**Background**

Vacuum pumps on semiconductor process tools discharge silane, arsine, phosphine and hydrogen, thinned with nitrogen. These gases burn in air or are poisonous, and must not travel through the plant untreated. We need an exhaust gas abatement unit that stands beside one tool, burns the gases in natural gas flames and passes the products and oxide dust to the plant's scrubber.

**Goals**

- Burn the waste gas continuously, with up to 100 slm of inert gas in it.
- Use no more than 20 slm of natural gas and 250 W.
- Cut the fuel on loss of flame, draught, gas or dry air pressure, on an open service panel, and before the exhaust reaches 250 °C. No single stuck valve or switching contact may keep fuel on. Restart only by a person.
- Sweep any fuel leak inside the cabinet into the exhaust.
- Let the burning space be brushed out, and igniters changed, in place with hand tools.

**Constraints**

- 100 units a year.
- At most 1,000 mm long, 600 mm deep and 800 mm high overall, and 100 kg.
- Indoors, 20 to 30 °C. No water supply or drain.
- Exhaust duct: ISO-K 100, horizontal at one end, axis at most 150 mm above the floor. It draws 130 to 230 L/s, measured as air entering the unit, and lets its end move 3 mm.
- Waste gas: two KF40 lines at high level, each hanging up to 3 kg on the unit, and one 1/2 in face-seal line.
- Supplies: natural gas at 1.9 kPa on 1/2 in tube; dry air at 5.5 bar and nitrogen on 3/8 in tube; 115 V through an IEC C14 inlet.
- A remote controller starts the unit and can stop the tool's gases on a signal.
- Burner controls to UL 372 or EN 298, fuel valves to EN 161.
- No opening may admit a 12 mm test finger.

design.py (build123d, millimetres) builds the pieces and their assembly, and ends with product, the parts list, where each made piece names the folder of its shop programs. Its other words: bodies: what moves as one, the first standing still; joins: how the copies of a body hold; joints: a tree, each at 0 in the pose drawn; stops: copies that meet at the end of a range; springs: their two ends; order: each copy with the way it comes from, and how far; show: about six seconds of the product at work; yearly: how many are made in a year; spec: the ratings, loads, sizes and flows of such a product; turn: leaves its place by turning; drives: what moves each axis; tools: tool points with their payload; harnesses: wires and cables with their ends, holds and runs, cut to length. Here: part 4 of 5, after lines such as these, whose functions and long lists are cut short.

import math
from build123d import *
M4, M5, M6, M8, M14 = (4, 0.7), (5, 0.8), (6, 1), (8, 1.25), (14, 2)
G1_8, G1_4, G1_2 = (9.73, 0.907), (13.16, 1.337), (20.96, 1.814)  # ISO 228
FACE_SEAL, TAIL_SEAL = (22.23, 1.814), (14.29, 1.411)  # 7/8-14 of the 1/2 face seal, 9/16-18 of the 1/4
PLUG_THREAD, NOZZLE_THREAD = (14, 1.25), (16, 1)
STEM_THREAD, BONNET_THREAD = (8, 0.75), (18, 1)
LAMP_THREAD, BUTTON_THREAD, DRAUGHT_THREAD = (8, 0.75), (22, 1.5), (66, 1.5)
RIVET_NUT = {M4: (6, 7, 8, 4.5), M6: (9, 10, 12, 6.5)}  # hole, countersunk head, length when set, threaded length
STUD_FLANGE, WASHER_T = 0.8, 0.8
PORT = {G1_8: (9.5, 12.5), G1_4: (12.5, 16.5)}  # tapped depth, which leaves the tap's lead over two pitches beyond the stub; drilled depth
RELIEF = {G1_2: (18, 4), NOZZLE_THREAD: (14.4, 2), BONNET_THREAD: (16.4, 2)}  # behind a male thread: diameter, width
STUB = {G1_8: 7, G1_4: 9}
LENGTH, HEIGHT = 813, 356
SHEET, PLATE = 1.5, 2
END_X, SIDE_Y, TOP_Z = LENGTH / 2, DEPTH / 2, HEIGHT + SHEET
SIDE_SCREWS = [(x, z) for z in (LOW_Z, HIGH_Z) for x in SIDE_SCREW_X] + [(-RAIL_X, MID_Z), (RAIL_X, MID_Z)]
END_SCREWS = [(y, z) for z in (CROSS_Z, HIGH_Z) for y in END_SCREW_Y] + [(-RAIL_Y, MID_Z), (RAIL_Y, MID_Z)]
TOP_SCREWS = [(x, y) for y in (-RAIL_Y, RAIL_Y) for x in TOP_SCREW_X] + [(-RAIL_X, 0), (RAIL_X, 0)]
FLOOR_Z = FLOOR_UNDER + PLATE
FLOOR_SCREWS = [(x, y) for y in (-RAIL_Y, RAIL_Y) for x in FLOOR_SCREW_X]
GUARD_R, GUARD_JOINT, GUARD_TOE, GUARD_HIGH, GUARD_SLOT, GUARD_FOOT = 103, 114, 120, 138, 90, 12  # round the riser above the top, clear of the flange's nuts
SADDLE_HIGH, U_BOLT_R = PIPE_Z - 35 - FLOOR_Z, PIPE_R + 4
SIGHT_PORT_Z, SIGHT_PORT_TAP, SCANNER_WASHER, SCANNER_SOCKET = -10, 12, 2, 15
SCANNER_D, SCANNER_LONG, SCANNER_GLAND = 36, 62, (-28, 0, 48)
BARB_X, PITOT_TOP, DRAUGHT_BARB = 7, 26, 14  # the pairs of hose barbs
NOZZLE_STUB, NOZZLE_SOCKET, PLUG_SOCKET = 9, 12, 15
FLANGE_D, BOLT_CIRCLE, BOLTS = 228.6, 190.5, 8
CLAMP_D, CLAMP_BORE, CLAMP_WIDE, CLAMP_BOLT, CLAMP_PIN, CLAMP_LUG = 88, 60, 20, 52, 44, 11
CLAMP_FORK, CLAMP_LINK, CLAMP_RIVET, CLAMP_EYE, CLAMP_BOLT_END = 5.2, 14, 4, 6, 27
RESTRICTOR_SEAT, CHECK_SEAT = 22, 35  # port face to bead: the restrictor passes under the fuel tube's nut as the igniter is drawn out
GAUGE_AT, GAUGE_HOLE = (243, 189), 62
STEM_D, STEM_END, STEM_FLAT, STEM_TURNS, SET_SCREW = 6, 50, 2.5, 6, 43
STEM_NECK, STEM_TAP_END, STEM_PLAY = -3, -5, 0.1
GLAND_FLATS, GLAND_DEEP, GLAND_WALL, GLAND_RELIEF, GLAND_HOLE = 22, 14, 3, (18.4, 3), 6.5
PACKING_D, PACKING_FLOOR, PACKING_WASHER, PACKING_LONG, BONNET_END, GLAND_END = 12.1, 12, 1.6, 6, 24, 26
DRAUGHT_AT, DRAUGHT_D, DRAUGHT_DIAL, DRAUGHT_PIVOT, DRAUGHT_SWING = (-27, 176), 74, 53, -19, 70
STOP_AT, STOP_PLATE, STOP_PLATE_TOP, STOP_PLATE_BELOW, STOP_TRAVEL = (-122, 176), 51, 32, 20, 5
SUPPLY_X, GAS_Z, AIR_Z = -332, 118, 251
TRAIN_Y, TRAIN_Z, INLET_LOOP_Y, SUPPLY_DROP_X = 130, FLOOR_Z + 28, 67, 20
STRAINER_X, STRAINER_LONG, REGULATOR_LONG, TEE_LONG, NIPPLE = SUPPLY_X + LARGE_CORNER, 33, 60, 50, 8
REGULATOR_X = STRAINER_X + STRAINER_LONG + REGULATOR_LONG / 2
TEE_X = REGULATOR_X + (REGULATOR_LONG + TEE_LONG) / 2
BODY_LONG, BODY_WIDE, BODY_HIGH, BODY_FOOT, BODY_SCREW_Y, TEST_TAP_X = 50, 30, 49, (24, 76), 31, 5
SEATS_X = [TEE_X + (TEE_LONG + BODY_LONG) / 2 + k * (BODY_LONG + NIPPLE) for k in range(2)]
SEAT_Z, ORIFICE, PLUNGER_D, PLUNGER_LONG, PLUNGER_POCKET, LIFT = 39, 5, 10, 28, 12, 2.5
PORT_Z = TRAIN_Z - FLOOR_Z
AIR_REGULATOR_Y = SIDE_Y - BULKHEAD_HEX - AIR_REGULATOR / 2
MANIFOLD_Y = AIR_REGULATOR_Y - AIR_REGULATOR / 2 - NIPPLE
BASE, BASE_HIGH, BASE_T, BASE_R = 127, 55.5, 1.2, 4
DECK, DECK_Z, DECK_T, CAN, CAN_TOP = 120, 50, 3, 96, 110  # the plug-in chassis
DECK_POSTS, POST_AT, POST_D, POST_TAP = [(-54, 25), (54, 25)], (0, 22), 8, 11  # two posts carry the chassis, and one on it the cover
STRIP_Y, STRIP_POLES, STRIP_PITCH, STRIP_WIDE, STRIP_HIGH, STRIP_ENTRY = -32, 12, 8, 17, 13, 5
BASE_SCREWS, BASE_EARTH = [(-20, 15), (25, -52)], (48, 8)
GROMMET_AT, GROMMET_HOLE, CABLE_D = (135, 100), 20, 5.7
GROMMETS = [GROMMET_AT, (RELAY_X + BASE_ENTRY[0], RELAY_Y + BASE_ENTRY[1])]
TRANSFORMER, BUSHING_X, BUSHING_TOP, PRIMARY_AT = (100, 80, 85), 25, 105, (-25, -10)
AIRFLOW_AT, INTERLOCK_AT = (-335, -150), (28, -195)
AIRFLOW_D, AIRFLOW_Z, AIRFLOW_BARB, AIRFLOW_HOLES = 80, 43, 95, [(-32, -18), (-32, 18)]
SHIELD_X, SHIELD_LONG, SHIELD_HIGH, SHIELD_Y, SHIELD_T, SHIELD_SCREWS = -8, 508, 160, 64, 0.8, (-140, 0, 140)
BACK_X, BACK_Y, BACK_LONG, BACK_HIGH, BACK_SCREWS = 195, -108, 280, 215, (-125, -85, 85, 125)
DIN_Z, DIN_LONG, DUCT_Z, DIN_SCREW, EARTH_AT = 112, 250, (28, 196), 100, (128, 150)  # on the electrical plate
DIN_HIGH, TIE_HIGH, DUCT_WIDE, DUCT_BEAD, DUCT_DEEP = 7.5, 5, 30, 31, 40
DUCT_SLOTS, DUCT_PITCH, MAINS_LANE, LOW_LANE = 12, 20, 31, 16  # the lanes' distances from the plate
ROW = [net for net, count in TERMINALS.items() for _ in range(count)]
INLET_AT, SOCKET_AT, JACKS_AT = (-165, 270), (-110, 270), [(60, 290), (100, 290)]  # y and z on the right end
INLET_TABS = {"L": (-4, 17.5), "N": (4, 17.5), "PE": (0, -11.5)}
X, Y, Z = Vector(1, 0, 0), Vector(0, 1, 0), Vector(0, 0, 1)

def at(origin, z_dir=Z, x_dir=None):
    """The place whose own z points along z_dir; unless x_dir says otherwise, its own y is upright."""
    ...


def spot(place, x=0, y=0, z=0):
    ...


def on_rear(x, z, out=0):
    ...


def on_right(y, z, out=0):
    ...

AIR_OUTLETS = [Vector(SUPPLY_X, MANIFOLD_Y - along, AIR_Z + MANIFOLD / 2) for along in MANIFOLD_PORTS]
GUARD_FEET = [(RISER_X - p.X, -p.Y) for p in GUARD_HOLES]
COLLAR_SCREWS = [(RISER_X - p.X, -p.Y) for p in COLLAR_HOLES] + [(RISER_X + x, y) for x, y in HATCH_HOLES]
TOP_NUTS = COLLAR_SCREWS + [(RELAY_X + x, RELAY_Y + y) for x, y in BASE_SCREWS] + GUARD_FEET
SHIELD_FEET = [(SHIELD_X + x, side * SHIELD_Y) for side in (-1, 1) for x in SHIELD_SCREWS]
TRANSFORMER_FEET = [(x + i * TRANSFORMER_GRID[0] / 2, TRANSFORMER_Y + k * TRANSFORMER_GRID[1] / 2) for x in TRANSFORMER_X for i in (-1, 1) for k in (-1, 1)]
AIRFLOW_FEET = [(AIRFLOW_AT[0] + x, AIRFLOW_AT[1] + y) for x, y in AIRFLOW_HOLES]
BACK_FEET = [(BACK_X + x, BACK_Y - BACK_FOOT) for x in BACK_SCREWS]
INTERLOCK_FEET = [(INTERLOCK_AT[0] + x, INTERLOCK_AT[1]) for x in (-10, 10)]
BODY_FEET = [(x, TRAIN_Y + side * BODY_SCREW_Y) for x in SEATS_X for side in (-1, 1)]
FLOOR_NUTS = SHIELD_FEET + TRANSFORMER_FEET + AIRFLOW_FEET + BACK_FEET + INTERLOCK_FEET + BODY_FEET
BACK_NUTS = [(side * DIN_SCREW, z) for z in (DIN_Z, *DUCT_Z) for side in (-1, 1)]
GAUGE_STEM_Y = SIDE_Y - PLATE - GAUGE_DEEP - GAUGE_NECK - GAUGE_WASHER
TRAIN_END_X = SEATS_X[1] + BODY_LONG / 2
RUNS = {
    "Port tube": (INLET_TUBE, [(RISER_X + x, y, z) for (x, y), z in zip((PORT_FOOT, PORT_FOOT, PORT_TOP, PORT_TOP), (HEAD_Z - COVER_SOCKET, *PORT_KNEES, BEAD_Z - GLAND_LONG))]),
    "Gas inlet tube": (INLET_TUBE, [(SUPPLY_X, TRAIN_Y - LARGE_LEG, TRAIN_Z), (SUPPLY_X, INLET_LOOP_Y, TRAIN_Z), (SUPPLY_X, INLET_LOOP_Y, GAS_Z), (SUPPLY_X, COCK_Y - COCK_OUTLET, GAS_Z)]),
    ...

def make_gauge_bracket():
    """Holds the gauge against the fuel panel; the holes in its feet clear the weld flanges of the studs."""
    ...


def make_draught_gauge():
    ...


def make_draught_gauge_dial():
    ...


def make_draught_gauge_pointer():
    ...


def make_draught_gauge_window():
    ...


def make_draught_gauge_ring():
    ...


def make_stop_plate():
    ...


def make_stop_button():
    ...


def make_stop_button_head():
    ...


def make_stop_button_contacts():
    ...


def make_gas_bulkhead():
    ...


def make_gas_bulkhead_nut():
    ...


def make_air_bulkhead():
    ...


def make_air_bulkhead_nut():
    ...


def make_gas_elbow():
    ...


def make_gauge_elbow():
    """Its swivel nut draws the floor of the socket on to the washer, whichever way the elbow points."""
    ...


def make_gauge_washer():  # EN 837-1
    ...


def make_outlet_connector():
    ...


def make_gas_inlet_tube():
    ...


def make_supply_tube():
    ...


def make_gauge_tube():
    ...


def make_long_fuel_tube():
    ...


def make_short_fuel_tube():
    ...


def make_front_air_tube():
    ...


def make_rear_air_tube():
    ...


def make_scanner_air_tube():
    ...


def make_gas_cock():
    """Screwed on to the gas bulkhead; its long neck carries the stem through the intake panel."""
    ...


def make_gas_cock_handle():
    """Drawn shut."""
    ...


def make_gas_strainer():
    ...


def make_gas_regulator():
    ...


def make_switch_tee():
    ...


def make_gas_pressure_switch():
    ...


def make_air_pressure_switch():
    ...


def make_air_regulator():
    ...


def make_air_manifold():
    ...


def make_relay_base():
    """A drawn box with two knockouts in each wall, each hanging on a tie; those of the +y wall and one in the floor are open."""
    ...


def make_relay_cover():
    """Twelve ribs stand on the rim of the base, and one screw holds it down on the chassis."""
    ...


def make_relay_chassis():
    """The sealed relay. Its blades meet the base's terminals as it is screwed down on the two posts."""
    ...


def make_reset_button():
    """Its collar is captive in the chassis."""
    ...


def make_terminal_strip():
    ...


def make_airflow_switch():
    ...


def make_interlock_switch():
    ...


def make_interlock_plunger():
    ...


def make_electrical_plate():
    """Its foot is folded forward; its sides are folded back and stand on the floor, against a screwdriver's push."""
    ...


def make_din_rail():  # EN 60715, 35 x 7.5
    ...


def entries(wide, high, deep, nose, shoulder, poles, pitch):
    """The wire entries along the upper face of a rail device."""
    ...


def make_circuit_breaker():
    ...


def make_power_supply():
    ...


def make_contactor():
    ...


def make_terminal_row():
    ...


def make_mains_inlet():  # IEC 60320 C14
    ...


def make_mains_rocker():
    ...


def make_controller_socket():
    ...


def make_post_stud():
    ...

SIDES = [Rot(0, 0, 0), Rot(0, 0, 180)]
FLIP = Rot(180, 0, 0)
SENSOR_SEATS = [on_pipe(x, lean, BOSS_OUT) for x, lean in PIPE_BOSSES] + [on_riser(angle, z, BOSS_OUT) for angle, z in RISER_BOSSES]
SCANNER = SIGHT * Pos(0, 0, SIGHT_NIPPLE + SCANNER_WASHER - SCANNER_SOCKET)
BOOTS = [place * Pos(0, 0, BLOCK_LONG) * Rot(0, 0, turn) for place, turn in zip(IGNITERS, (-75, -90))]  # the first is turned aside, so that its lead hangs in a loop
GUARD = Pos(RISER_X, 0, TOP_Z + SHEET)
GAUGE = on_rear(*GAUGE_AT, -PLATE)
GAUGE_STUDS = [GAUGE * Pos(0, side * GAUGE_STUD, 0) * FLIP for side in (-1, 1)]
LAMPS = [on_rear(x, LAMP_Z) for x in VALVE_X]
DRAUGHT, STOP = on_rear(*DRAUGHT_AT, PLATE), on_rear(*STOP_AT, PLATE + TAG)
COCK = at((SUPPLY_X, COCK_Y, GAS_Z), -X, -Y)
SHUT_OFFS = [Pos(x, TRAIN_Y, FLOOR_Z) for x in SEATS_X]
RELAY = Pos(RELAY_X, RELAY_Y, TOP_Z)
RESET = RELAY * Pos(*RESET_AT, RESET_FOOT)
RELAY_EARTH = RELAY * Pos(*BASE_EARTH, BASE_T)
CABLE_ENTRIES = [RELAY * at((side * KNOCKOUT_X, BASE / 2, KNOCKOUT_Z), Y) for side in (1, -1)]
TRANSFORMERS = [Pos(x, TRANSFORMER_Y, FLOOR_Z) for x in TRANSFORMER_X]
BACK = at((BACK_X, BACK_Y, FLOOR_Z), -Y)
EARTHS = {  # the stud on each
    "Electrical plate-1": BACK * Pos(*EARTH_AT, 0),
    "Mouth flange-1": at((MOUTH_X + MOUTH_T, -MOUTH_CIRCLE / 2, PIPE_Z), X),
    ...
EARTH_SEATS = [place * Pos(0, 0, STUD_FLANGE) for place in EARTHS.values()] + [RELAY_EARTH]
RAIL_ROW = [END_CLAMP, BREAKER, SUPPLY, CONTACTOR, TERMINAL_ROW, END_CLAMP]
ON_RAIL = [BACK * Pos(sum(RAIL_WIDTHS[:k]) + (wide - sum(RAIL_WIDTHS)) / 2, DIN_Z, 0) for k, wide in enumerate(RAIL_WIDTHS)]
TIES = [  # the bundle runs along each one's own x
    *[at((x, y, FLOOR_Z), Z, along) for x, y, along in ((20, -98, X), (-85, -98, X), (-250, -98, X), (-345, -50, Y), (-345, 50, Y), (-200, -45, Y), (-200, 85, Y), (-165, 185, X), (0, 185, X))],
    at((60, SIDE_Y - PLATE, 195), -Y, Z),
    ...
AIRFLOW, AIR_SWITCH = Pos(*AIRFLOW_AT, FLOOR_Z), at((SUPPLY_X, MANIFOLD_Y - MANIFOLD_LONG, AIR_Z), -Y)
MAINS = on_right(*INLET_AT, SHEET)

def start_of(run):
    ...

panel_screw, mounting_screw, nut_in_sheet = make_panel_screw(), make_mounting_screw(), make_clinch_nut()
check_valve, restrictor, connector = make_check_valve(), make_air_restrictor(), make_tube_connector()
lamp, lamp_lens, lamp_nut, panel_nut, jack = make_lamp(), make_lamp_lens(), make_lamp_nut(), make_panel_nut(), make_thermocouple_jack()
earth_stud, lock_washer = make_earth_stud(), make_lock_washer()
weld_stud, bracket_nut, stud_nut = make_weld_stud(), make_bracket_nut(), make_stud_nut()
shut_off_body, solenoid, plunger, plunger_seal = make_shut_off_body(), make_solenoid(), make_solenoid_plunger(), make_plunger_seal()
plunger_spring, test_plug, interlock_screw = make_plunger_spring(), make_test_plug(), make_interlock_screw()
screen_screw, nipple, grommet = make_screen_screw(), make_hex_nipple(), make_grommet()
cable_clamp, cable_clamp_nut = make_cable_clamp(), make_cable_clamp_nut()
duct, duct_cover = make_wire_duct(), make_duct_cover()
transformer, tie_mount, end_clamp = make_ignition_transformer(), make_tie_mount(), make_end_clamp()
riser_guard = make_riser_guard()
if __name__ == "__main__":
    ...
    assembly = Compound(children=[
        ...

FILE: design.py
        GAUGE * make_gauge_bracket(),  # Gauge bracket-1
        at((GAUGE_AT[0], GAUGE_STEM_Y, GAUGE_AT[1]), -Y, X) * make_gauge_elbow(),  # Gauge elbow-1

        at((GAUGE_AT[0], GAUGE_STEM_Y - STUB[G1_4], GAUGE_AT[1]), Y) * make_gauge_washer(),  # Gauge washer-1
        *[place * weld_stud for place in GAUGE_STUDS],  # Weld stud
        *[place * Pos(0, 0, SHEET) * bracket_nut for place in GAUGE_STUDS],  # Bracket nut
        *[place * earth_stud for place in EARTHS.values()],  # Earth stud
        *[place * lock_washer for place in EARTH_SEATS],  # Lock washer
        *[place * Pos(0, 0, WASHER_T) * stud_nut for place in EARTH_SEATS],  # Stud nut
        *[place * lamp for place in LAMPS],  # Lamp
        *[place * lamp_lens for place in LAMPS],  # Lamp lens
        *[place * Pos(0, 0, -PLATE) * FLIP * lamp_nut for place in LAMPS],  # Lamp nut
        DRAUGHT * make_draught_gauge(),  # Draught gauge-1
        DRAUGHT * make_draught_gauge_dial(),  # Draught gauge dial-1
        DRAUGHT * Pos(0, DRAUGHT_PIVOT, 1) * make_draught_gauge_pointer(),  # Draught gauge pointer-1
        DRAUGHT * make_draught_gauge_window(),  # Draught gauge window-1
        on_rear(*DRAUGHT_AT) * FLIP * make_draught_gauge_ring(),  # Draught gauge ring-1
        on_rear(*STOP_AT, PLATE) * make_stop_plate(),  # Stop plate-1
        STOP * make_stop_button(),  # Stop button-1
        STOP * make_stop_button_head(),  # Stop button head-1
        STOP * make_stop_button_contacts(),  # Stop button contacts-1
        on_rear(*STOP_AT) * FLIP * panel_nut,  # Panel nut
        *[on_right(y, z) * FLIP * panel_nut for y, z in [SOCKET_AT, *JACKS_AT]],  # Panel nut
        on_rear(SUPPLY_X, GAS_Z) * make_gas_bulkhead(),  # Gas bulkhead-1
        on_rear(SUPPLY_X, GAS_Z, PLATE) * Rot(0, 0, 30) * make_gas_bulkhead_nut(),  # Gas bulkhead nut-1
        on_rear(SUPPLY_X, AIR_Z) * make_air_bulkhead(),  # Air bulkhead-1
        on_rear(SUPPLY_X, AIR_Z, PLATE) * make_air_bulkhead_nut(),  # Air bulkhead nut-1
        at((SUPPLY_X, AIR_REGULATOR_Y, AIR_Z), X, -Y) * make_air_regulator(),  # Air regulator-1
        at((SUPPLY_X, MANIFOLD_Y, AIR_Z), Y) * nipple,  # Hex nipple-1
        at((SUPPLY_X, MANIFOLD_Y, AIR_Z), Z, -Y) * make_air_manifold(),  # Air manifold-1
        *[Pos(p) * connector for p in AIR_OUTLETS],  # Tube connector
        AIR_SWITCH * make_air_pressure_switch(),  # Air pressure switch-1
        at((STRAINER_X, TRAIN_Y, TRAIN_Z), -X, -Y) * make_gas_elbow(),  # Gas elbow-1
        at((STRAINER_X + STRAINER_LONG, TRAIN_Y, TRAIN_Z), -X) * make_gas_strainer(),  # Gas strainer-1
        COCK * make_gas_cock(),  # Gas cock-1
        COCK * make_gas_cock_handle(),  # Gas cock handle-1
        Pos(REGULATOR_X, TRAIN_Y, TRAIN_Z) * make_gas_regulator(),  # Gas regulator-1
        Pos(TEE_X, TRAIN_Y, TRAIN_Z) * make_switch_tee(),  # Switch tee-1
        Pos(TEE_X, TRAIN_Y, TRAIN_Z + 20) * make_gas_pressure_switch(),  # Gas pressure switch-1
        *[place * shut_off_body for place in SHUT_OFFS],  # Shut off body
        at((SEATS_X[0] + BODY_LONG / 2, TRAIN_Y, TRAIN_Z), X) * nipple,  # Hex nipple-2
        *[place * at((TEST_TAP_X, BODY_WIDE / 2, PORT_Z), Y) * test_plug for place in SHUT_OFFS],  # Test plug
        *[place * Pos(0, 0, BODY_HIGH) * solenoid for place in SHUT_OFFS],  # Solenoid
        *[place * Pos(0, 0, SEAT_Z) * plunger for place in SHUT_OFFS],  # Solenoid plunger
        *[place * Pos(0, 0, SEAT_Z) * plunger_seal for place in SHUT_OFFS],  # Plunger seal
        *[place * Pos(0, 0, SEAT_Z + PLUNGER_LONG - PLUNGER_POCKET) * plunger_spring for place in SHUT_OFFS],  # Plunger spring
        *[Pos(x, y, FLOOR_Z + PLATE) * mounting_screw for x, y in BODY_FEET],  # Mounting screw
        at((TRAIN_END_X, TRAIN_Y, TRAIN_Z), X) * make_outlet_connector(),  # Outlet connector-1
        start_of("Gas inlet tube") * make_gas_inlet_tube(),  # Gas inlet tube-1
        start_of("Supply tube") * make_supply_tube(),  # Supply tube-1
        start_of("Gauge tube") * make_gauge_tube(),  # Gauge tube-1
        start_of("Long fuel tube") * make_long_fuel_tube(),  # Long fuel tube-1
        start_of("Short fuel tube") * make_short_fuel_tube(),  # Short fuel tube-1
        start_of("Front air tube") * make_front_air_tube(),  # Front air tube-1
        start_of("Rear air tube") * make_rear_air_tube(),  # Rear air tube-1
        start_of("Scanner air tube") * make_scanner_air_tube(),  # Scanner air tube-1
        RELAY * make_relay_base(),  # Relay base-1
        RELAY * make_relay_cover(),  # Relay cover-1
        RELAY * Pos(*BASE_EARTH, 0) * make_post_stud(),  # Post stud-1
        *[RELAY * Pos(x, y, BASE_T) * mounting_screw for x, y in BASE_SCREWS],  # Mounting screw
        RELAY * Pos(0, STRIP_Y, BASE_T) * make_terminal_strip(),  # Terminal strip-1
        RELAY * make_relay_chassis(),  # Relay chassis-1
        *[RELAY * Pos(x, y, DECK_Z + DECK_T) * mounting_screw for x, y in DECK_POSTS],  # Mounting screw
        RESET * make_reset_button(),  # Reset button-1
        *[place * cable_clamp for place in CABLE_ENTRIES],  # Cable clamp
        *[place * Pos(0, 0, -BASE_T) * FLIP * cable_clamp_nut for place in CABLE_ENTRIES],  # Cable clamp nut
        *[Pos(x, y, TOP_Z) * grommet for x, y in GROMMETS],  # Grommet
        *[place * transformer for place in TRANSFORMERS],  # Ignition transformer
        AIRFLOW * make_airflow_switch(),  # Airflow switch-1
        Pos(*INTERLOCK_AT, FLOOR_Z) * make_interlock_switch(),  # Interlock switch-1
        Pos(*INTERLOCK_AT, FLOOR_Z) * make_interlock_plunger(),  # Interlock plunger-1
        *[Pos(x, y, FLOOR_Z + 30) * interlock_screw for x, y in INTERLOCK_FEET],  # Interlock screw
        Pos(BACK_X, BACK_Y, FLOOR_Z) * make_electrical_plate(),  # Electrical plate-1
        BACK * Pos(0, DIN_Z, 0) * make_din_rail(),  # DIN rail-1
        *[BACK * Pos(0, z, 0) * duct for z in DUCT_Z],  # Wire duct
        *[BACK * Pos(0, z, DUCT_DEEP) * duct_cover for z in DUCT_Z],  # Duct cover
        *[place * end_clamp for place in (ON_RAIL[0], ON_RAIL[-1])],  # End clamp
        ON_RAIL[1] * make_circuit_breaker(),  # Circuit breaker-1
        ON_RAIL[2] * make_power_supply(),  # Power supply-1
        ON_RAIL[3] * make_contactor(),  # Contactor-1
        ON_RAIL[4] * make_terminal_row(),  # Terminal row-1
        *[place * tie_mount for place in TIES],  # Tie mount
        MAINS * make_mains_inlet(),  # Mains inlet-1
        MAINS * Pos(0, 14, 2) * make_mains_rocker(),  # Mains rocker-1
        on_right(*SOCKET_AT, SHEET) * make_controller_socket(),  # Controller socket-1
        *[on_right(y, z, SHEET) * jack for y, z in JACKS_AT],  # Thermocouple jack
        *[GUARD * turn * riser_guard for turn in SIDES],  # Riser guard
        *[Pos(x, y, TOP_Z + SHEET + SHIELD_T) * mounting_screw for x, y in GUARD_FEET],  # Mounting screw
        *[GUARD * at((side * GUARD_JOINT, SHIELD_T, GUARD_HIGH / 2), Y) * mounting_screw for side in (-1, 1)],  # Mounting screw
        *[GUARD * at((side * GUARD_JOINT, -SHIELD_T, GUARD_HIGH / 2), -Y) * stud_nut for side in (-1, 1)],  # Stud nut
    ])


# Product

BLUE, FRAME_PAINT = "#2f7fd0 paint", "dark grey paint"
SS316, SS304, AL = "stainless steel 316L", "stainless steel 304", "aluminium 6061-T6"


def made(material, finish, *names, **more):
    return {name: {"folder": name.lower().replace(" ", "_"), "material": material, "finish": finish, **more} for name in names}


def bought(what, material, finish, grams, *threads, **more):
    return {"bought": what, "material": material, "finish": finish, "grams": grams, **({"threads": list(threads)} if threads else {}), **more}


def steel(what, grams, *threads):
    return bought(what, "stainless steel 316", "stainless", grams, *threads)


def male(size, start, end, way=Z, origin=(0, 0, 0), outside=True):
    return {"male": outside, "d": size[0], "pitch": size[1], "from": list(Vector(origin) + way * start), "to": list(Vector(origin) + way * end)}


def female(size, start, end, way=Z, origin=(0, 0, 0)):
    return male(size, start, end, way, origin, False)


def stub(size, shoulder=0):
    return male(size, shoulder, shoulder - STUB[size])


def socket(size, origin, out):
    return female(size, 0, -PORT[size][0], out, origin)


def copies(name, last, first=1):
    return [f"{name}-{k}" for k in range(first, last + 1)]


def batches(name, **counts):
    """The copies of one piece, by use, in the order in which the assembly lists them."""
    names = iter(copies(name, sum(counts.values())))
    return {use: [next(names) for _ in range(count)] for use, count in counts.items()}


def put(names, way=None, travel=40):
    return {"put": [names] if isinstance(names, str) else names, **({"from": list(way), "travel": travel} if way is not None else {})}


def led(names, *moves):
    return {**put(names), "path": [list(move) for move in moves]}


def group(name, *steps):
    return {"group": name, "steps": list(steps)}


def outward(place):
    return place.z_axis.direction


def earth_number(base):
    return list(EARTHS).index(base) + 1


def earthed(base):
    """The stud on that copy, then its washer and nut."""
    return [put(f"{name}-{earth_number(base)}", outward(EARTHS[base]), 20) for name in ("Earth stud", "Lock washer", "Stud nut")]  # the piece is coated after the stud, and the nut tightened after the wire


def joint(name, kind, point, axis, span, **more):
    return {"name": name, "type": kind, "on": "frame", "moves": name, "at": list(point), "axis": list(axis), "range": [0, span], **more}


PANEL_SCREW = batches("Panel screw", front=len(SIDE_SCREWS), rear=len(SIDE_SCREWS), left=len(END_SCREWS), right=len(END_SCREWS), top=len(TOP_SCREWS), floor=len(FLOOR_SCREWS), cover=1)
SCREW = batches("Mounting screw", collar=len(COLLAR_SCREWS), shields=len(SHIELD_FEET), transformers=len(TRANSFORMER_FEET), airflow=len(AIRFLOW_FEET), plate=len(BACK_FEET), rail=len(BACK_NUTS), valves=len(BODY_FEET), relay=len(BASE_SCREWS), chassis=len(DECK_POSTS), guard=len(GUARD_FEET) + 2)
CLINCH = batches("Clinch nut", floor=len(FLOOR_NUTS), top=len(TOP_NUTS), plate=len(BACK_NUTS))
TIED = batches("Tie mount", **{"Floor-1": 9, "Fuel panel-1": 1, "Operator panel-1": 3, "Top rail-2": 3, "Top panel-1": 3, "Ignition transformer-1": 1, "Ignition transformer-2": 1, "Top cross rail-2": 1})
RAIL_DEVICES = ["End clamp-1", "Circuit breaker-1", "Power supply-1", "Contactor-1", "Terminal row-1", "End clamp-2"]
VALVE_PARTS = ["Shut off body", "Solenoid", "Solenoid plunger", "Plunger seal", "Plunger spring"]
TAILS = {"Long fuel tube": "Fuel gland-1", "Short fuel tube": "Fuel gland-2", "Front air tube": "Air gland-1", "Rear air tube": "Air gland-2", "Scanner air tube": "Air gland-3"}
BOTH = (1, 2)
BOLT_ROWS = [(Y, BOLTS // 2, 1), (-Y, BOLTS, BOLTS // 2 + 1)]  # side, last and first bolt

KF_CLAMP = "KF clamp KF50, die-cast, link hinge, M5 swing bolt"
KF_RING = "KF50 centering ring, 304, O-ring 55 x 5 in FKM 75"
GLAND = "face seal gland and nut 1/2, for 12 x 2 tube, 28 long"
IGNITER = "spark igniter M14 x 1.25, 7 kV, long electrode with platinum-faced disc"
FUEL_GAUGE = "back-entry capsule pressure gauge 63, 0 to 40 mbar, G1/4"
DRAUGHT_GAUGE = "differential pressure gauge 74, 0 to 1250 Pa"
LAMP = "indicator lamp 8 mm, LED, 24 V DC 0.4 W, amber dome"
STOP_BUTTON = "emergency stop button 22 mm, 40 mm head, pull release, 2 NC"
BALL_VALVE = "ball valve G1/4 female to 12 mm compression, extended stem, T handle, 15 bar"
SOLENOID = "gas safety shut-off solenoid valve G1/4, EN 161 class A, UL 429, normally closed, with foot and test tap, 24 V DC 6 W"
FLAME_RELAY = "flame safeguard relay with wiring base and cover, UL 372, EN 298 for continuous duty, manual reset, 24 V DC 4 W, contacts 250 V 3 A"
INTERLOCK = "interlock switch, plunger, 1 NO, 24 V 3 A"
MAINS_INLET = "power entry module: IEC C14 inlet, fuse T3.15 A and two-pole rocker switch, 250 V 10 A, snap-in"
GAS_BULKHEAD = "compression bulkhead connector 1/2 to R1/4 with jam nut"
AIR_BULKHEAD = "compression bulkhead connector 3/8 to R1/4 with jam nut"

# Supplies
#   115 V AC, 2 A: mains inlet (fuse T3.15 A, switch) > breaker > 24 V supply, and > contactor > flame relay > both transformers (0.7 A each)
#   24 V DC, 0.85 of 1.3 A, all in series: supply > both thermostats > panel interlock > airflow, air and gas switches > stop button >
#     the remote controller's run contact > contactor > stop button's second contact > flame relay > each valve (0.25 A) and both lamps.
#     So every switch breaks the valves' own current, whatever the contactor does, and nothing ahead of the switches leaves the cabinet.
#   7 kV, 10 mA: each transformer > its ignition lead > igniter > nozzle > chamber > earth wire at the mouth flange
#   Earth: mains inlet > studs on outlet panel and frame > earth terminals > electrical plate, floor, chamber, relay base, each transformer
#     and 0V, so that an earth fault shorts the supply and shuts the valves; welded frame > studs on the other five panels
# Controller socket: 1 switches closed, 2 run, 3 flame, 4 0V, 5 start, 6 ready. Start bridges the contactor's pole, which then holds its own
#   coil: after any trip, or a loss of power, nothing lights until start is pushed again. Ready comes through the mirror contact, and stays
#   away if the contactor sticks. The relay's flame contact is fed from the second valve's output, so the flame signal drops with the valves.
# The flame relay purges for 30 s, sparks for 4 s and proves the flame with the spark off; the scanner's shutter tests it while it burns.
# The mains and spark looms carry 115 V in grey sleeves at the front of the ducts; the control and floor looms carry 24 V behind them.
#
# Ratings, from the least draught to the most
#   Draught: 118 to 260 L/s, or 14 to 32 m/s in the bore, which the pitot probes read as 124 to 600 Pa; the airflow switch opens under
#     120 Pa (116 L/s). Suction in the riser 135 to 660 Pa
#   Fuel: 14.1 to 16.4 slm of natural gas (8.5 to 10 kW) from 1870 Pa and that suction, with both needle valves open. Losses in Pa at
#     16.5 slm: strainer 40, regulator 250, shut-off valves 600, tubes 320, needle valve 240, check valve 200, jet 920
#   Dry air: 3.5 slm through three orifices of 0.25 at 1.7 bar, to both igniters and the sight tube
#   Flame air: the scoop turns 430 to 1100 slm up the riser. The fuel takes 135 to 157, which leaves 60 slm of oxygen or more for the waste gas
#   Heat: full fire warms the least draught by 60 K, and the riser's wall to 430 C at its thermostat; the limits open at 200 C in the exhaust
#     and 550 C in the riser
#   Spark: 7 kV across the 2.5 ring gap from each disc to its nozzle's lip. The scoop's air crosses the gap, so that at any draught
#     the mixture round it runs from lean on the windward side to rich in the lee

RELAY_MAINS, RELAY_LOW, RELAY_EYE = ["PE", "L SAFE", "SPARK"], ["24V SAFE", "0V", "VALVE 1", "FLAME", "VALVE 2"], ["UV+", "UV-", "SHUTTER"]
STRIP_NETS = [*RELAY_MAINS, *RELAY_LOW, "FLAME FEED", *RELAY_EYE]
WIRES = {
    **dict.fromkeys(["L", "L FUSED", "L SAFE"], ("AWG18 black PTFE 600 V", 2)),
    "N": ("AWG18 white PTFE 600 V", 2),
    **dict.fromkeys(["PE", "0V>PE"], ("AWG18 green-yellow PTFE 600 V",)),
    "SPARK": ("AWG18 red PTFE 600 V", 0.7),
    **dict.fromkeys(["24V", "HELD", "24V SAFE", "VALVE 1", "VALVE 2"], ("AWG20 orange PTFE 600 V", 0.85)),
    "0V": ("AWG20 grey PTFE 600 V", 0.85),
    **dict.fromkeys(["FLAME", "READY"], ("AWG20 brown PTFE 600 V", 0.02)),
}
CHAIN_WIRE = ("AWG20 violet PTFE 600 V", 0.85)
LOWER, UPPER = -1, 1
PIPED, TOPPED = "@long fuel tube", SCREW["relay"][0]  # the last of the pipework; the relay's base is on
LOWER_DUCT, UPPER_DUCT = {"in": "Wire duct-1"}, {"in": "Wire duct-2"}


def end(on, by, point, out, row=None, **more):
    return {"on": on, "by": by, "at": list(point), "out": list(out), **({"row": list(row)} if row is not None else {}), **more}


def tail(on, by, place, z, **more):
    """An end on the axis of a piece, which the wires leave away from its origin."""
    return end(on, by, spot(place, z=z), outward(place) * math.copysign(1, z), **more)


def earth_end(base, out):
    """A ring under the washer of that copy's stud."""
    return end(f"Earth stud-{earth_number(base)}", "ring M4", spot(EARTHS[base], z=STUD_FLANGE), out, outward(EARTHS[base]))


def over_floor(x, y, high):
    return [x, y, FLOOR_Z + high]


def rail_end(name, side, first, last=None):
    """Some poles of a rail device, on its upper or lower side; they count from its left."""
    k = RAIL_DEVICES.index(name)
    pins = [spot(ON_RAIL[k], p.X, side * p.Y, p.Z) for p in entries(*RAIL_ROW[k])[first - 1:last or first]]
    return end(name, "ferrule", (pins[0] + pins[-1]) / 2, Z * side, X, pins={str(k): list(pin) for k, pin in enumerate(pins, first)})


def slot(number, side, lane, out=0):
    """A point in the upper or lower duct, at that slot from the left; out leads away from the rail."""
    return list(spot(BACK, DUCT_PITCH * (number - (DUCT_SLOTS + 1) / 2), DUCT_Z[side > 0] + side * out, lane))


def duct_forks(side, lane, *numbers):
    return {f"s{number}": fork(slot(number, side, lane), X) for number in numbers}


def sleeved(*via, **more):
    return {"via": list(via), "cover": "grey sleeve", **more}


def strip_end(nets, side=1):
    """Poles of the relay's terminal strip, counted from +x: the field's side looks to +y, that for links to -y."""
    first, last = STRIP_NETS.index(nets[0]), STRIP_NETS.index(nets[-1])
    return end("Terminal strip-1", "ferrule", spot(RELAY, STRIP_PITCH * (STRIP_POLES - 1 - first - last) / 2, STRIP_Y + side * STRIP_WIDE / 2, BASE_T + STRIP_ENTRY), Y * side, -X, pitch=STRIP_PITCH)


def ties(*numbers, d=5):
    return {f"t{k}": {"tie": f"Tie mount-{k}", "at": list(spot(TIES[k - 1], z=TIE_HIGH + d / 2 + 0.5)), "along": list(TIES[k - 1].x_axis.direction)} for k in numbers}


def fork(point, along):
    return {"at": list(point), "along": list(along)}


def gripped(name, place):
    return {"by": name, "at": list(spot(place, z=10)), "along": [0, 1, 0]}


def terminal(net, name, k=1):
    return f"{name}.{ROW.index(net) + int(k)}"


def chain(net, *pins):
    """One net from pin to pin. An end on the terminal row stands for the net's first terminal there, or, as in "upper 2", for a later one."""
    pins = [pin if "." in pin else terminal(net, *pin.split()) for pin in pins]
    return [[net, a, b, *WIRES.get(net, CHAIN_WIRE)] for a, b in zip(pins, pins[1:])]


def line(name, after, start, finish, way, holds=None, **cable):
    return {"name": name, "after": after, "ends": {"a": start, "b": finish}, "holds": holds or {}, "runs": [["a", *way, "b"]], "cables": [{"from": "a", "to": "b", **cable}]}


def cores(nets, colours, amps, first=1):
    """first: the pin at which they begin, at the cable's start."""
    return [[net, str(first + k - 1), str(k), colour, 0 if net == "PE" else amps] for k, (net, colour) in enumerate(zip(nets, colours), 1)]


def through_grommet(k, offset=0):
    x, y = GROMMETS[k - 1]
    return [[x + offset, y, z] for z in (HEIGHT - 8, TOP_Z + 3)]


IGNITION_LEAD = {"kind": "ignition cable 15 kV, 1 mm2, silicone", "d": 7, "amps": 0.01}
DRAUGHT_HOSE = {"kind": "silicone hose 6x4", "d": 6}
PROBE_CABLE = {"kind": "2x0.22 type K extension cable, PTFE", "d": 3, "cores": [["K+", "1", "1", "yellow", 0.001], ["K-", "2", "2", "red", 0.001]]}
SOCKET_NETS, SOCKET_PLUG = ["CHAIN", "RUN", "FLAME", "0V", "HELD", "READY"], spot(TIES[-1], z=TIE_HIGH + 5.5)

HARNESSES = [
    {
        "name": "Floor loom",
        "after": PIPED,
        "ends": {
            "common": rail_end("Terminal row-1", LOWER, 12, 14),
            "lower": rail_end("Terminal row-1", LOWER, 17, 25),
            "load": rail_end("Contactor-1", LOWER, 2, 3),
            "panel": end("Interlock switch-1", "screw", (INTERLOCK_AT[0], INTERLOCK_AT[1] + 40, FLOOR_Z + 15), Y, X),
            "airflow": end("Airflow switch-1", "screw", spot(AIRFLOW, 26, 18, AIRFLOW_Z), Y, Z),
            "air": end("Air pressure switch-1", "spade 4.8", spot(AIR_SWITCH, 0, -14, 30), -Z, Y),
            "gas": end("Gas pressure switch-1", "screw", (TEE_X, TRAIN_Y + 23, TRAIN_Z + 55), Y, Z),
            **{f"valve{k}": end(f"Solenoid-{k}", "screw", spot(place, 0, 24, BODY_HIGH + 23), Y, X) for k, place in zip(BOTH, SHUT_OFFS)},
            "stop": end("Stop button contacts-1", "screw", spot(STOP, 0, -19, -34), -Z, Y, pins={str(k): list(spot(STOP, x, -19, z)) for k, (x, z) in enumerate(((5, -38), (5, -30), (-5, -38), (-5, -30)), 1)}),
            **{f"lamp{k}": tail(f"Lamp-{k}", "solder", place, -18, row=X, pitch=3.2) for k, place in zip(BOTH, LAMPS)},
        },
        "holds": {
            **ties(*range(1, 11)),
            **duct_forks(LOWER, LOW_LANE, 4, 9),
            "f1": fork(over_floor(62, -120, 21), X), "f2": fork(over_floor(-175, -98, 10), X), "f3": fork(over_floor(-290, -98, 11), X), "f4": fork(over_floor(-200, 160, 9), Y),
            "f5": fork(over_floor(-135, 185, 11), X), "f6": fork(over_floor(-125, 188, 45), Z), "f7": fork(over_floor(-95, 185, 10), X), "f8": fork((78, 190, 225), X),
        },
        "runs": [
            {"via": ["lower", 90, slot(11, LOWER, LOW_LANE + 4, -DUCT_WIDE / 2), slot(10, LOWER, LOW_LANE), "s9", 100, "s4", 84, "f1"], **LOWER_DUCT},
            *[{"via": via, "cover": "ties"} for via in (
                ["f1", 53, "t1", 107, "t2", 92, "f2", 80, "t3", 42, "f3", 85, "t4", 105, "t5", 230, over_floor(-355, 85, 53), "air"],
                ["f2", 65, "t6", 135, "t7", 80, over_floor(-200, 130, 6), "f4", 50, "t8", 32, "f5", 42, "f7", 100, "t9", 210, over_floor(55, 188, 63), "t10", 55, "f8"])],
            ["common", 60, "s9"], ["load", 60, "s4"], ["f1", 55, "panel"], ["f3", 58, "airflow"], ["f4", 80, "gas"],
            ["f5", 38, "f6", 90, "stop"], ["f6", 52, "valve1"], ["f7", 75, "valve2"], ["f8", 34, "lamp2"], ["f8", 125, "lamp1"],
        ],
        "wires": [wire for net in (
            ("HELD", "load.2", "lower"), ("HELD", "lower 2", "stop.3"),
            ("24V SAFE", "stop.4", "lower"),
            ("VALVE 1", "lower", "valve1.1"),
            ("VALVE 2", "lower", "valve2.1"), ("VALVE 2", "lower 2", "lamp2.1", "lamp1.1"),
            ("0V", "common", "valve1.2"), ("0V", "common 2", "valve2.2"), ("0V", "common 3", "lamp2.2", "lamp1.2"),
            ("LIMIT", "lower", "panel.1"),
            ("PANEL", "panel.2", "airflow.1"),
            ("DRAUGHT", "airflow.2", "air.1"),
            ("AIR", "air.2", "gas.1"),
            ("GAS", "gas.2", "stop.1"),
            ("CHAIN", "stop.2", "lower"), ("CHAIN", "lower 2", "load.3"),
        ) for wire in chain(*net)],
    },
    {
        "name": "Spark loom",
        "after": PIPED,
        "ends": {
            "lower": rail_end("Terminal row-1", LOWER, 1, 11),
            "load": rail_end("Contactor-1", LOWER, 1),
            "line": rail_end("Circuit breaker-1", LOWER, 1),
            **{f"spark{k}": end(f"Ignition transformer-{k}", "ferrule", spot(place * Pos(*PRIMARY_AT, TRANSFORMER[2]), 0, STRIP_WIDE / 2, STRIP_ENTRY), Y, X, pitch=STRIP_PITCH) for k, place in zip(BOTH, TRANSFORMERS)},
            "chamber": earth_end("Mouth flange-1", (-Y - Z).normalized()),
            "floor": earth_end("Floor-1", Y),
        },
        "holds": {**ties(20, 21, d=7), **duct_forks(LOWER, MAINS_LANE, 1, 4, 7), "f1": fork(over_floor(-85, -106, 72), X), "f2": fork(over_floor(-225, -106, 72), X)},
        "runs": [
            sleeved("lower", 60, "s7"), sleeved("load", 58, "s4"), sleeved("line", 39, "s1"),
            ["floor", 180, slot(13, LOWER, MAINS_LANE), "s7"],
            sleeved("s7", 60, "s4", 60, "s1", **LOWER_DUCT),
            sleeved("s1", 155, slot(0, LOWER, MAINS_LANE), "t21", 36, "f1", 107, "t20", 36, "f2", 70, "spark1"),
            sleeved("f1", 70, "spark2"), ["f2", 95, "chamber"],
        ],
        "wires": [wire for net in (
            ("L FUSED", "line.1", "lower"),
            ("L SAFE", "load.1", "lower"),
            *[(net, f"lower {k}", f"spark{k}.{pin}") for k in BOTH for pin, net in enumerate(("SPARK", "N", "PE"), 1)],
            ("PE", "lower 3", "chamber.1"), ("PE", "lower 4", "floor.1"),
        ) for wire in chain(*net)],
    },
    {
        "name": "Control loom",
        "after": TOPPED,
        "ends": {
            "common": rail_end("Terminal row-1", UPPER, 13, 16),
            "upper": rail_end("Terminal row-1", UPPER, 17, 25),
            "contactor": rail_end("Contactor-1", UPPER, 2, 5),  # its 24 V pole, the mirror contact, then the coil
            "supply": rail_end("Power supply-1", UPPER, 3, 4),
            "remote": end(*TIED["Top cross rail-2"], "Mini-Fit 2x3", SOCKET_PLUG, -Y, Z, mates="Socket tail.plug"),
            "limit": tail("Limit thermostat-1", "spade 4.8", SENSOR_SEATS[2], 36, row=X),
            "riser": tail("Riser thermostat-1", "spade 4.8", SENSOR_SEATS[5], 68, row=Z),
            "relay": strip_end(RELAY_LOW),
        },
        "holds": {**ties(19), **duct_forks(UPPER, LOW_LANE, 3, 5, 9, 11), "f1": fork(over_floor(335, -120, 203), X + Z)},
        "runs": [
            ["supply", 39, "s3"], ["contactor", 58, "s5"], ["common", 62, "s9"], ["upper", 62, "s11"],
            {"via": ["s3", 40, "s5", 80, "s9", 40, "s11", 51, "f1"], **UPPER_DUCT},
            ["f1", 140, [352, -138, 310], "remote"], ["f1", 200, [300, -70, 295], "limit"], ["s3", 175, slot(0, UPPER, LOW_LANE), "riser"],
            {"via": ["s3", 180, slot(2, UPPER, LOW_LANE, DUCT_WIDE / 2), [122, -110, 300], "t19", 145, *through_grommet(2), "relay"], "cover": "ties"},
        ],
        "wires": [wire for net in (
            ("24V", "supply.3", "limit.1"),
            ("EXHAUST", "limit.2", "riser.1"),
            ("LIMIT", "riser.2", "upper"),
            ("CHAIN", "upper", "remote.1"),
            ("RUN", "remote.2", "contactor.2"),
            ("HELD", "remote.5", "upper"), ("HELD", "upper 2", "contactor.4"),
            ("READY", "contactor.3", "remote.6"),
            ("0V", "supply.4", "common 2"), ("0V", "common 3", "contactor.5"), ("0V", "common 4", "remote.4"),
            *[(net, source, f"relay.{k}") for k, (net, source) in enumerate(zip(RELAY_LOW, ["upper", "common 5", "upper", "remote.3", "upper"]), 1)],
        ) for wire in chain(*net)],
    },
    {
        "name": "Socket tail",  # it unplugs, and its loop lets the outlet panel pass the flange first
        "after": TOPPED,
        "ends": {
            "plug": end(*TIED["Top cross rail-2"], "Mini-Fit 2x3", SOCKET_PLUG, Y, Z, mates="Control loom.remote"),
            "socket": tail("Controller socket-1", "solder", on_right(*SOCKET_AT, SHEET), -20, row=Y, pitch=3.5),
        },
        "runs": [{"via": ["plug", 170, [360, -60, 310], [350, -85, 272], "socket"], "cover": "sleeve"}],
        "wires": [wire for k, net in enumerate(SOCKET_NETS, 1) for wire in chain(net, f"plug.{k}", f"socket.{k}")],
    },
    {
        "name": "Mains loom",  # with slack to draw the outlet panel off
        "after": TOPPED,
        "ends": {
            "upper": rail_end("Terminal row-1", UPPER, 1, 6),
            "contactor": rail_end("Contactor-1", UPPER, 1),
            "supply": rail_end("Power supply-1", UPPER, 1, 2),
            "breaker": rail_end("Circuit breaker-1", UPPER, 1),
            "earth": earth_end("Electrical plate-1", Z),
            "panel": earth_end("Outlet panel-1", -Z),
            "frame": earth_end("Post-3", Y),
            "inlet": end("Mains inlet-1", "spade 4.8", spot(MAINS, 0, 8, -28), -X, pins={net: list(spot(MAINS, *tab, -28)) for net, tab in INLET_TABS.items()}),
        },
        "holds": {**duct_forks(UPPER, MAINS_LANE, 2, 4, 6, 12), "f1": fork(over_floor(335, -145, 208), X - Y)},
        "runs": [
            sleeved("breaker", 50, slot(1, UPPER, MAINS_LANE, -DUCT_WIDE / 2), "s2"), sleeved("supply", 36, "s2"), sleeved("contactor", 57, "s4"), sleeved("upper", 60, "s6"),
            sleeved("s2", 40, "s4", 40, "s6", 120, "s12", **UPPER_DUCT),
            sleeved("s12", 35, "f1", 125, [335, -190, 262], "inlet"), ["s12", 55, slot(12, UPPER, LOW_LANE + 4, -DUCT_WIDE / 2), "earth"], ["f1", 160, [370, -150, 165], "panel"], ["f1", 80, "frame"],
        ],
        "wires": [wire for net in (
            ("L", "inlet.L", "breaker.1"),
            ("L FUSED", "upper", "supply.1"), ("L FUSED", "upper 2", "contactor.1"),
            ("N", "inlet.N", "upper"), ("N", "upper 2", "supply.2"),
            ("PE", "inlet.PE", "panel.1", "frame.1", "upper"), ("PE", "upper 2", "earth.1"),
        ) for wire in chain(*net)],
    },
    {
        "name": "Supply earth wire",
        "after": TOPPED,
        "ends": {"common": rail_end("Terminal row-1", UPPER, 12), "earth": rail_end("Terminal row-1", UPPER, 7)},
        "runs": [["common", 65, slot(8, UPPER, DUCT_DEEP, -40), "earth"]],
        "wires": chain("0V>PE", "common.12", "earth.7"),
    },
    line("Relay mains cable", TOPPED, rail_end("Terminal row-1", UPPER, 8, 10), strip_end(RELAY_MAINS),
         [245, *[slot(8, UPPER, (MAINS_LANE + LOW_LANE) / 2, side * DUCT_WIDE / 2) for side in (-1, 1)], [190, -115, 310], "t17", 71, "t18", 200, [160, 55, 325], [142, 88, 322], *through_grommet(1, 3.5), "grip", 100],
         {**ties(17, 18, d=CABLE_D), "grip": gripped("Cable clamp-1", CABLE_ENTRIES[0])},
         kind="3x0.75 grey silicone mains cable 500 V", d=CABLE_D, cores=cores(RELAY_MAINS, ("green-yellow", "brown", "black"), 1.4, 8)),
    line("Scanner cable", TOPPED, end("Flame scanner-1", "lead", spot(SCANNER, *SCANNER_GLAND), -SCANNER.x_axis.direction), strip_end(RELAY_EYE),
         [145, "t11", 132, "t12", 132, "t13", 300, [125, 190, 305], [130, 125, 310], *through_grommet(1, -3.5), [118, 92, 392], "grip", 100],
         {**ties(11, 12, 13, d=CABLE_D), "grip": gripped("Cable clamp-2", CABLE_ENTRIES[1])},
         kind="3x0.75 orange silicone cable 500 V", d=CABLE_D, cores=cores(RELAY_EYE, ("brown", "white", "grey"), 0.05)),
    {
        "name": "Relay earth wire",
        "after": TOPPED,
        "ends": {"strip": strip_end(["PE"], -1), "stud": end("Post stud-1", "ring M4", spot(RELAY_EARTH), -Y, Z)},
        "runs": [["strip", 70, list(spot(RELAY, BASE_EARTH[0], STRIP_Y - 8, 22)), "stud"]],
        "wires": chain("PE", "strip.1", "stud.1"),
    },
    {
        "name": "Flame contact link",
        "after": TOPPED,
        "ends": {"valve": strip_end(["VALVE 2"], -1), "contact": strip_end(["FLAME FEED"], -1)},
        "runs": [["valve", 25, "contact"]],
        "wires": chain("VALVE 2", "valve.1", "contact.1"),
    },

    {
        "name": "Front earth wires",  # long enough to draw each panel off and reach its stud
        "after": "@intake panel",
        "ends": {"frame": earth_end("Post-1", Y), "intake": earth_end("Intake panel-1", -Z), "service": earth_end("Service panel-1", -Z)},
        "runs": [["frame", 200, [-350, -150, 215], "intake"], ["frame", 300, [-345, -195, 140], "service"]],
        "wires": chain("PE", "intake.1", "frame.1", "service.1"),
    },
    {
        "name": "Rear earth wires",
        "after": PIPED,
        "ends": {"frame": earth_end("Post-4", -Y), "operator": earth_end("Operator panel-1", X), "fuel": earth_end("Fuel panel-1", Z), "top": earth_end("Top panel-1", -Y)},
        "runs": [["frame", 160, [350, 165, 290], "operator"], ["operator", 90, [325, 205, 280], "fuel"], ["frame", 300, [330, 110, 230], "top"]],
        "wires": chain("PE", "top.1", "frame.1", "operator.1", "fuel.1"),
    },
    *[line(f"Ignition lead {k}", PIPED,
           end(f"Ignition transformer-{k}", "mould", spot(source, BUSHING_X, 0, BUSHING_TOP), Z),
           end(f"Igniter boot-{k}", "mould", spot(place, 0, -32, 54), -place.y_axis.direction),
           [long], **IGNITION_LEAD) for k, source, place, long in zip(BOTH, TRANSFORMERS, BOOTS, (150, 210))],
    *[line(f"Airflow hose {k}", PIPED, tail("Pitot probe-1", "fitting", SENSOR_SEATS[0] * Pos(side * BARB_X, 0, 0), PITOT_TOP),
           tail("Airflow switch-1", "fitting", AIRFLOW * Pos(side * BARB_X, 0, 0), AIRFLOW_BARB), [170], **DRAUGHT_HOSE) for k, side in zip(BOTH, (-1, 1))],
    *[line(f"Draught hose {k}", PIPED, tail("Pitot probe-2", "fitting", SENSOR_SEATS[1] * Pos(side * BARB_X, 0, 0), PITOT_TOP),
           tail("Draught gauge-1", "fitting", DRAUGHT * Pos(0, side * DRAUGHT_BARB, 0), -50), [long, [-230, 145 - side * 7, 172 + side * 4], [-120, 150, 176 + side * 10]], **DRAUGHT_HOSE) for k, side, long in zip(BOTH, (-1, 1), (305, 290))],
    *[line(name, "@outlet panel", tail(f"Thermocouple-{k}", "lead", SENSOR_SEATS[2 + k], 40), tail(f"Thermocouple jack-{k}", "screw", on_right(*JACKS_AT[k - 1], SHEET), -20), way, holds, **PROBE_CABLE) for k, name, way, holds in (
        (1, "Exhaust probe cable", [165, [320, 30, 305]], None),
        (2, "Flame probe cable", [230, [-30, 160, 270], "t14", 122, "t15", 122, "t16", 240, [320, 150, 320], [310, 100, 295]], ties(14, 15, 16, d=3)))],  # with slack to draw the outlet panel off
]

product = {
    "name": "Burnbox exhaust gas abatement unit",
    "yearly": 100,
    "pieces": {
        **made("mild steel S235", FRAME_PAINT, "Bottom rail", "Bottom cross rail", "Bearer", "Post", "Top rail", "Top cross rail", "Base pan"),
        **made("steel DC01", BLUE, "Floor", "Service panel", "Operator panel", "Intake panel", "Outlet panel", "Top panel"),
        **made("steel DC01", "#92918a paint", "Fuel panel"),
        **made("steel DC01", "zinc steel", "Electrical plate"),
        **made(SS304, "stainless", "Collar half", "Top hatch", "Heat shield", "Saddle", "Mouth screen", "Gauge bracket", "Riser guard"),
        **made("PET", "#c2c2bb plastic", "Voltage label"),
        **made("PET", "#f4e214 plastic", "Flashback label"),
        **made("aluminium 5052-H32", "black paint", "Air tag", "Gas tag"),
        **made("aluminium 5052-H32", "#c0281e paint", "Stop plate"),
        **made(SS316, "stainless", "Main pipe", "Outlet flange", "Outlet ring", "Chamber foot", "Riser", "Baffle", "Air scoop", "Riser shield", "Mouth flange", "Sensor boss", "Sight tube", "Igniter boss", "Riser flange"),
        **made(SS316, "stainless", "Purge ring", "Purge stub", "Inlet cover", "Inlet elbow", "KF50 flange", "Reducer", "Header tube", *RUNS),
        **made("mica sheet", "grey", "Igniter gasket"),
        **made("graphite", "black", "Flange gasket"),
        **made(SS316, "stainless", "Igniter block", threads=[female(NOZZLE_THREAD, 0, NOZZLE_SOCKET)]),
        **made("stainless steel 310", "stainless", "Igniter nozzle", threads=[male(NOZZLE_THREAD, RELIEF[NOZZLE_THREAD][1], NOZZLE_STUB)]),
        **made(SS316, "stainless", "Needle valve body", threads=[male(BONNET_THREAD, 0, BONNET_END), female(STEM_THREAD, PACKING_FLOOR, STEM_TAP_END)]),
        **made("stainless steel 17-4PH", "stainless", "Needle stem", threads=[male(STEM_THREAD, PACKING_FLOOR - STEM_TURNS * STEM_THREAD[1], STEM_NECK)]),
        **made("PTFE", "white plastic", "Stem packing"),
        **made("stainless steel 303", "stainless", "Packing follower"),
        **made("stainless steel 303", "stainless", "Gland nut", threads=[female(BONNET_THREAD, -GLAND_DEEP, -GLAND_RELIEF[1])]),
        **made(AL, "black paint", "Valve knob"),
        **made(AL, "aluminium", "Air manifold", "Intake bell"),
        "Panel screw": bought("slotted pan head screw M4x10, JIS B 1101, head 7 x 2.6", "stainless steel", "stainless", 1.5, male(M4, 0, -10)),
        "Mounting screw": {"bought": "ISO7045 M4x8"},
        "Fuel panel screw": {"bought": "ISO7045 M5x8", "finish": "stainless"},
        "Screen screw": {"bought": "ISO7045 M4x20", "finish": "stainless"},
        "Igniter screw": {"bought": "ISO4762 M5x70", "finish": "stainless"},
        "Interlock screw": {"bought": "ISO4762 M4x35"},
        "Knob set screw": {"bought": "ISO4026 M4x5"},
        "Flange bolt": {"bought": "ISO4017 M14x60", "finish": "stainless"},
        "Flange nut": {"bought": "ISO4032 M14", "finish": "stainless"},
        "Saddle bolt": {"bought": "ISO4017 M6x20"},
        "U bolt nut": steel("all-metal lock nut M8, ISO 7042", 6, female(M8, 0, 8)),
        "Stud nut": {"bought": "ISO4032 M4"},
        "Bracket nut": steel("hexagon flange nut M4, DIN 6923", 1.3, female(M4, 0, 4.5)),
        "Packing washer": {"bought": "ISO7089 M6", "finish": "stainless"},
        "Clinch nut": {"bought": "CLINCH M4"},
        "Fuel panel nut": {"bought": "CLINCH M5"},
        **{name: bought(f"blind rivet nut M{size[0]}, knurled, small countersunk head, sheet 0.5-3, steel", "zinc steel", "zinc steel", grams, female(size, -RIVET_NUT[size][2], RIVET_NUT[size][3] - RIVET_NUT[size][2]), set=True)
           for name, size, grams in (("Rivet nut", M4, 1.1), ("Bearer nut", M6, 3.4))},
        "Post stud": {"bought": "STUD M4x10"},
        "Weld stud": bought("weld stud M4 x 10, ISO 13918 PT, steel 4.8, copper plated", "mild steel S235", "copper", 1.1, male(M4, STUD_FLANGE, 10)),
        "Earth stud": bought("weld stud M4 x 12, ISO 13918 PT, A2-50", SS304, "stainless", 1.3, male(M4, STUD_FLANGE, 12)),
        "Lock washer": steel("serrated lock washer M4, DIN 6798 A", 0.2),
        "Bonnet nut": steel("panel nut M18 x 1", 10, female(BONNET_THREAD, 0, 5)),
        "Panel nut": bought("panel nut M22 x 1.5", "brass", "nickel", 10, female(BUTTON_THREAD, 0, 5)),
        "U bolt": steel("U bolt M8 for 4 in pipe", 115, *[male(M8, -20, -50, Z, (0, side * U_BOLT_R, 0)) for side in (-1, 1)]),
        "Centring ring": bought(KF_RING, SS304, "stainless", 17.9),
        "Centring ring seal": bought(KF_RING, "rubber FKM", "black rubber", 6.9),
        "Fixed jaw": bought(KF_CLAMP, "aluminium", "aluminium", 57),
        "Swing jaw": bought(KF_CLAMP, "aluminium", "aluminium", 52),
        "Clamp bolt": bought(KF_CLAMP, "zinc steel", "zinc steel", 7, male(M5, 2, CLAMP_BOLT_END, -Y, (CLAMP_BOLT, 0, 0))),
        "Wing nut": bought("wing nut M5 with collar, for KF clamps", "zinc steel", "zinc steel", 9, female(M5, 0, 9)),
        "Dust cap": bought("stretch-on dust cap KF40", "rubber", "black rubber", 9),
        "Face seal gland": steel(GLAND, 22),
        "Face seal nut": steel(GLAND, 43, female(FACE_SEAL, -14.2, -1)),
        "Face seal gasket": steel("metal seal gasket 1/2 face seal", 1.2),
        "Face seal plug": steel("face seal plug 1/2, male", 72, male(FACE_SEAL, 15, 3)),
        "Purge connector": steel("compression weld connector 3/8", 38),
        "Purge elbow": steel("compression union elbow 10 mm to 3/8", 55),
        "Spark igniter": bought(IGNITER, "stainless steel", "nickel", 32, male(PLUG_THREAD, 0, -12)),
        "Igniter insulator": bought(IGNITER, "ceramic Al2O3", "white", 24),
        "Igniter electrode": bought(IGNITER, "stainless steel 310", "stainless", 10),
        "Igniter boot": bought("angled ignition boot with terminal, 15 kV", "silicone", "#c8502a plastic", 12),
        "Thermocouple": steel("temperature probe K, 3 x 50, R1/8 gland, cable, 1100 C", 28, stub(G1_8)),
        "Limit thermostat": steel("stem thermostat R1/8, opens at 200 C, 250 V 5 A", 70, stub(G1_8)),
        "Flame scanner": bought("self-checking ultraviolet flame detector for the flame safeguard, union nut G1/2, sealed quartz window, three-core cable, 24 V 50 mA", "aluminium", "aluminium", 130, female(G1_2, 0, SCANNER_SOCKET)),
        "Scanner washer": bought("metal seal washer 13 x 18 x 2, DIN 7603, soft copper", "copper", "copper", 2.2),
        "Riser thermostat": steel("rod thermostat R1/8, ceramic head, opens at 550 C, 250 V 5 A", 65, stub(G1_8)),
        "Pitot probe": steel("averaging pitot-static probe 6 x 70, Fechheimer type, R1/8 gland, two unions for 6 x 4 hose", 42, stub(G1_8)),
        "Check valve": steel("check valve R1/8 to 1/4 face seal, opens at 2 mbar", 48, stub(G1_8), male(TAIL_SEAL, CHECK_SEAT - 15.7, CHECK_SEAT - 4.8)),
        "Air restrictor": steel("flow restrictor R1/8 to 1/4 face seal, orifice 0.25", 30, stub(G1_8), male(TAIL_SEAL, RESTRICTOR_SEAT - 15.7, RESTRICTOR_SEAT - 4.8)),
        "Fuel gland": steel("face seal gland 1/4, short, for 8 x 1 tube", 5.5),
        "Air gland": steel("face seal gland 1/4, short, for 6 x 1 tube", 6),
        "Tail nut": steel("face seal nut 1/4, female", 26, female(TAIL_SEAL, -12.7, -1)),
        "Tail gasket": steel("metal seal gasket 1/4 face seal", 0.5),
        "Tube connector": steel("compression connector R1/8 to 6 mm", 22, stub(G1_8)),
        "Tube elbow": steel("compression elbow R1/8 to 8 mm", 40, stub(G1_8)),
        "Tube tee": steel("compression branch tee R1/8 to 8 mm", 52, stub(G1_8)),
        "Outlet connector": steel("compression connector R1/4 to 8 mm", 36, stub(G1_4)),
        "Gas elbow": steel("compression elbow R1/4 to 12 mm", 105, stub(G1_4)),
        "Gauge elbow": steel("gauge elbow, swivel nut G1/4 to 8 mm compression", 70, female(G1_4, 0, STUB[G1_4])),
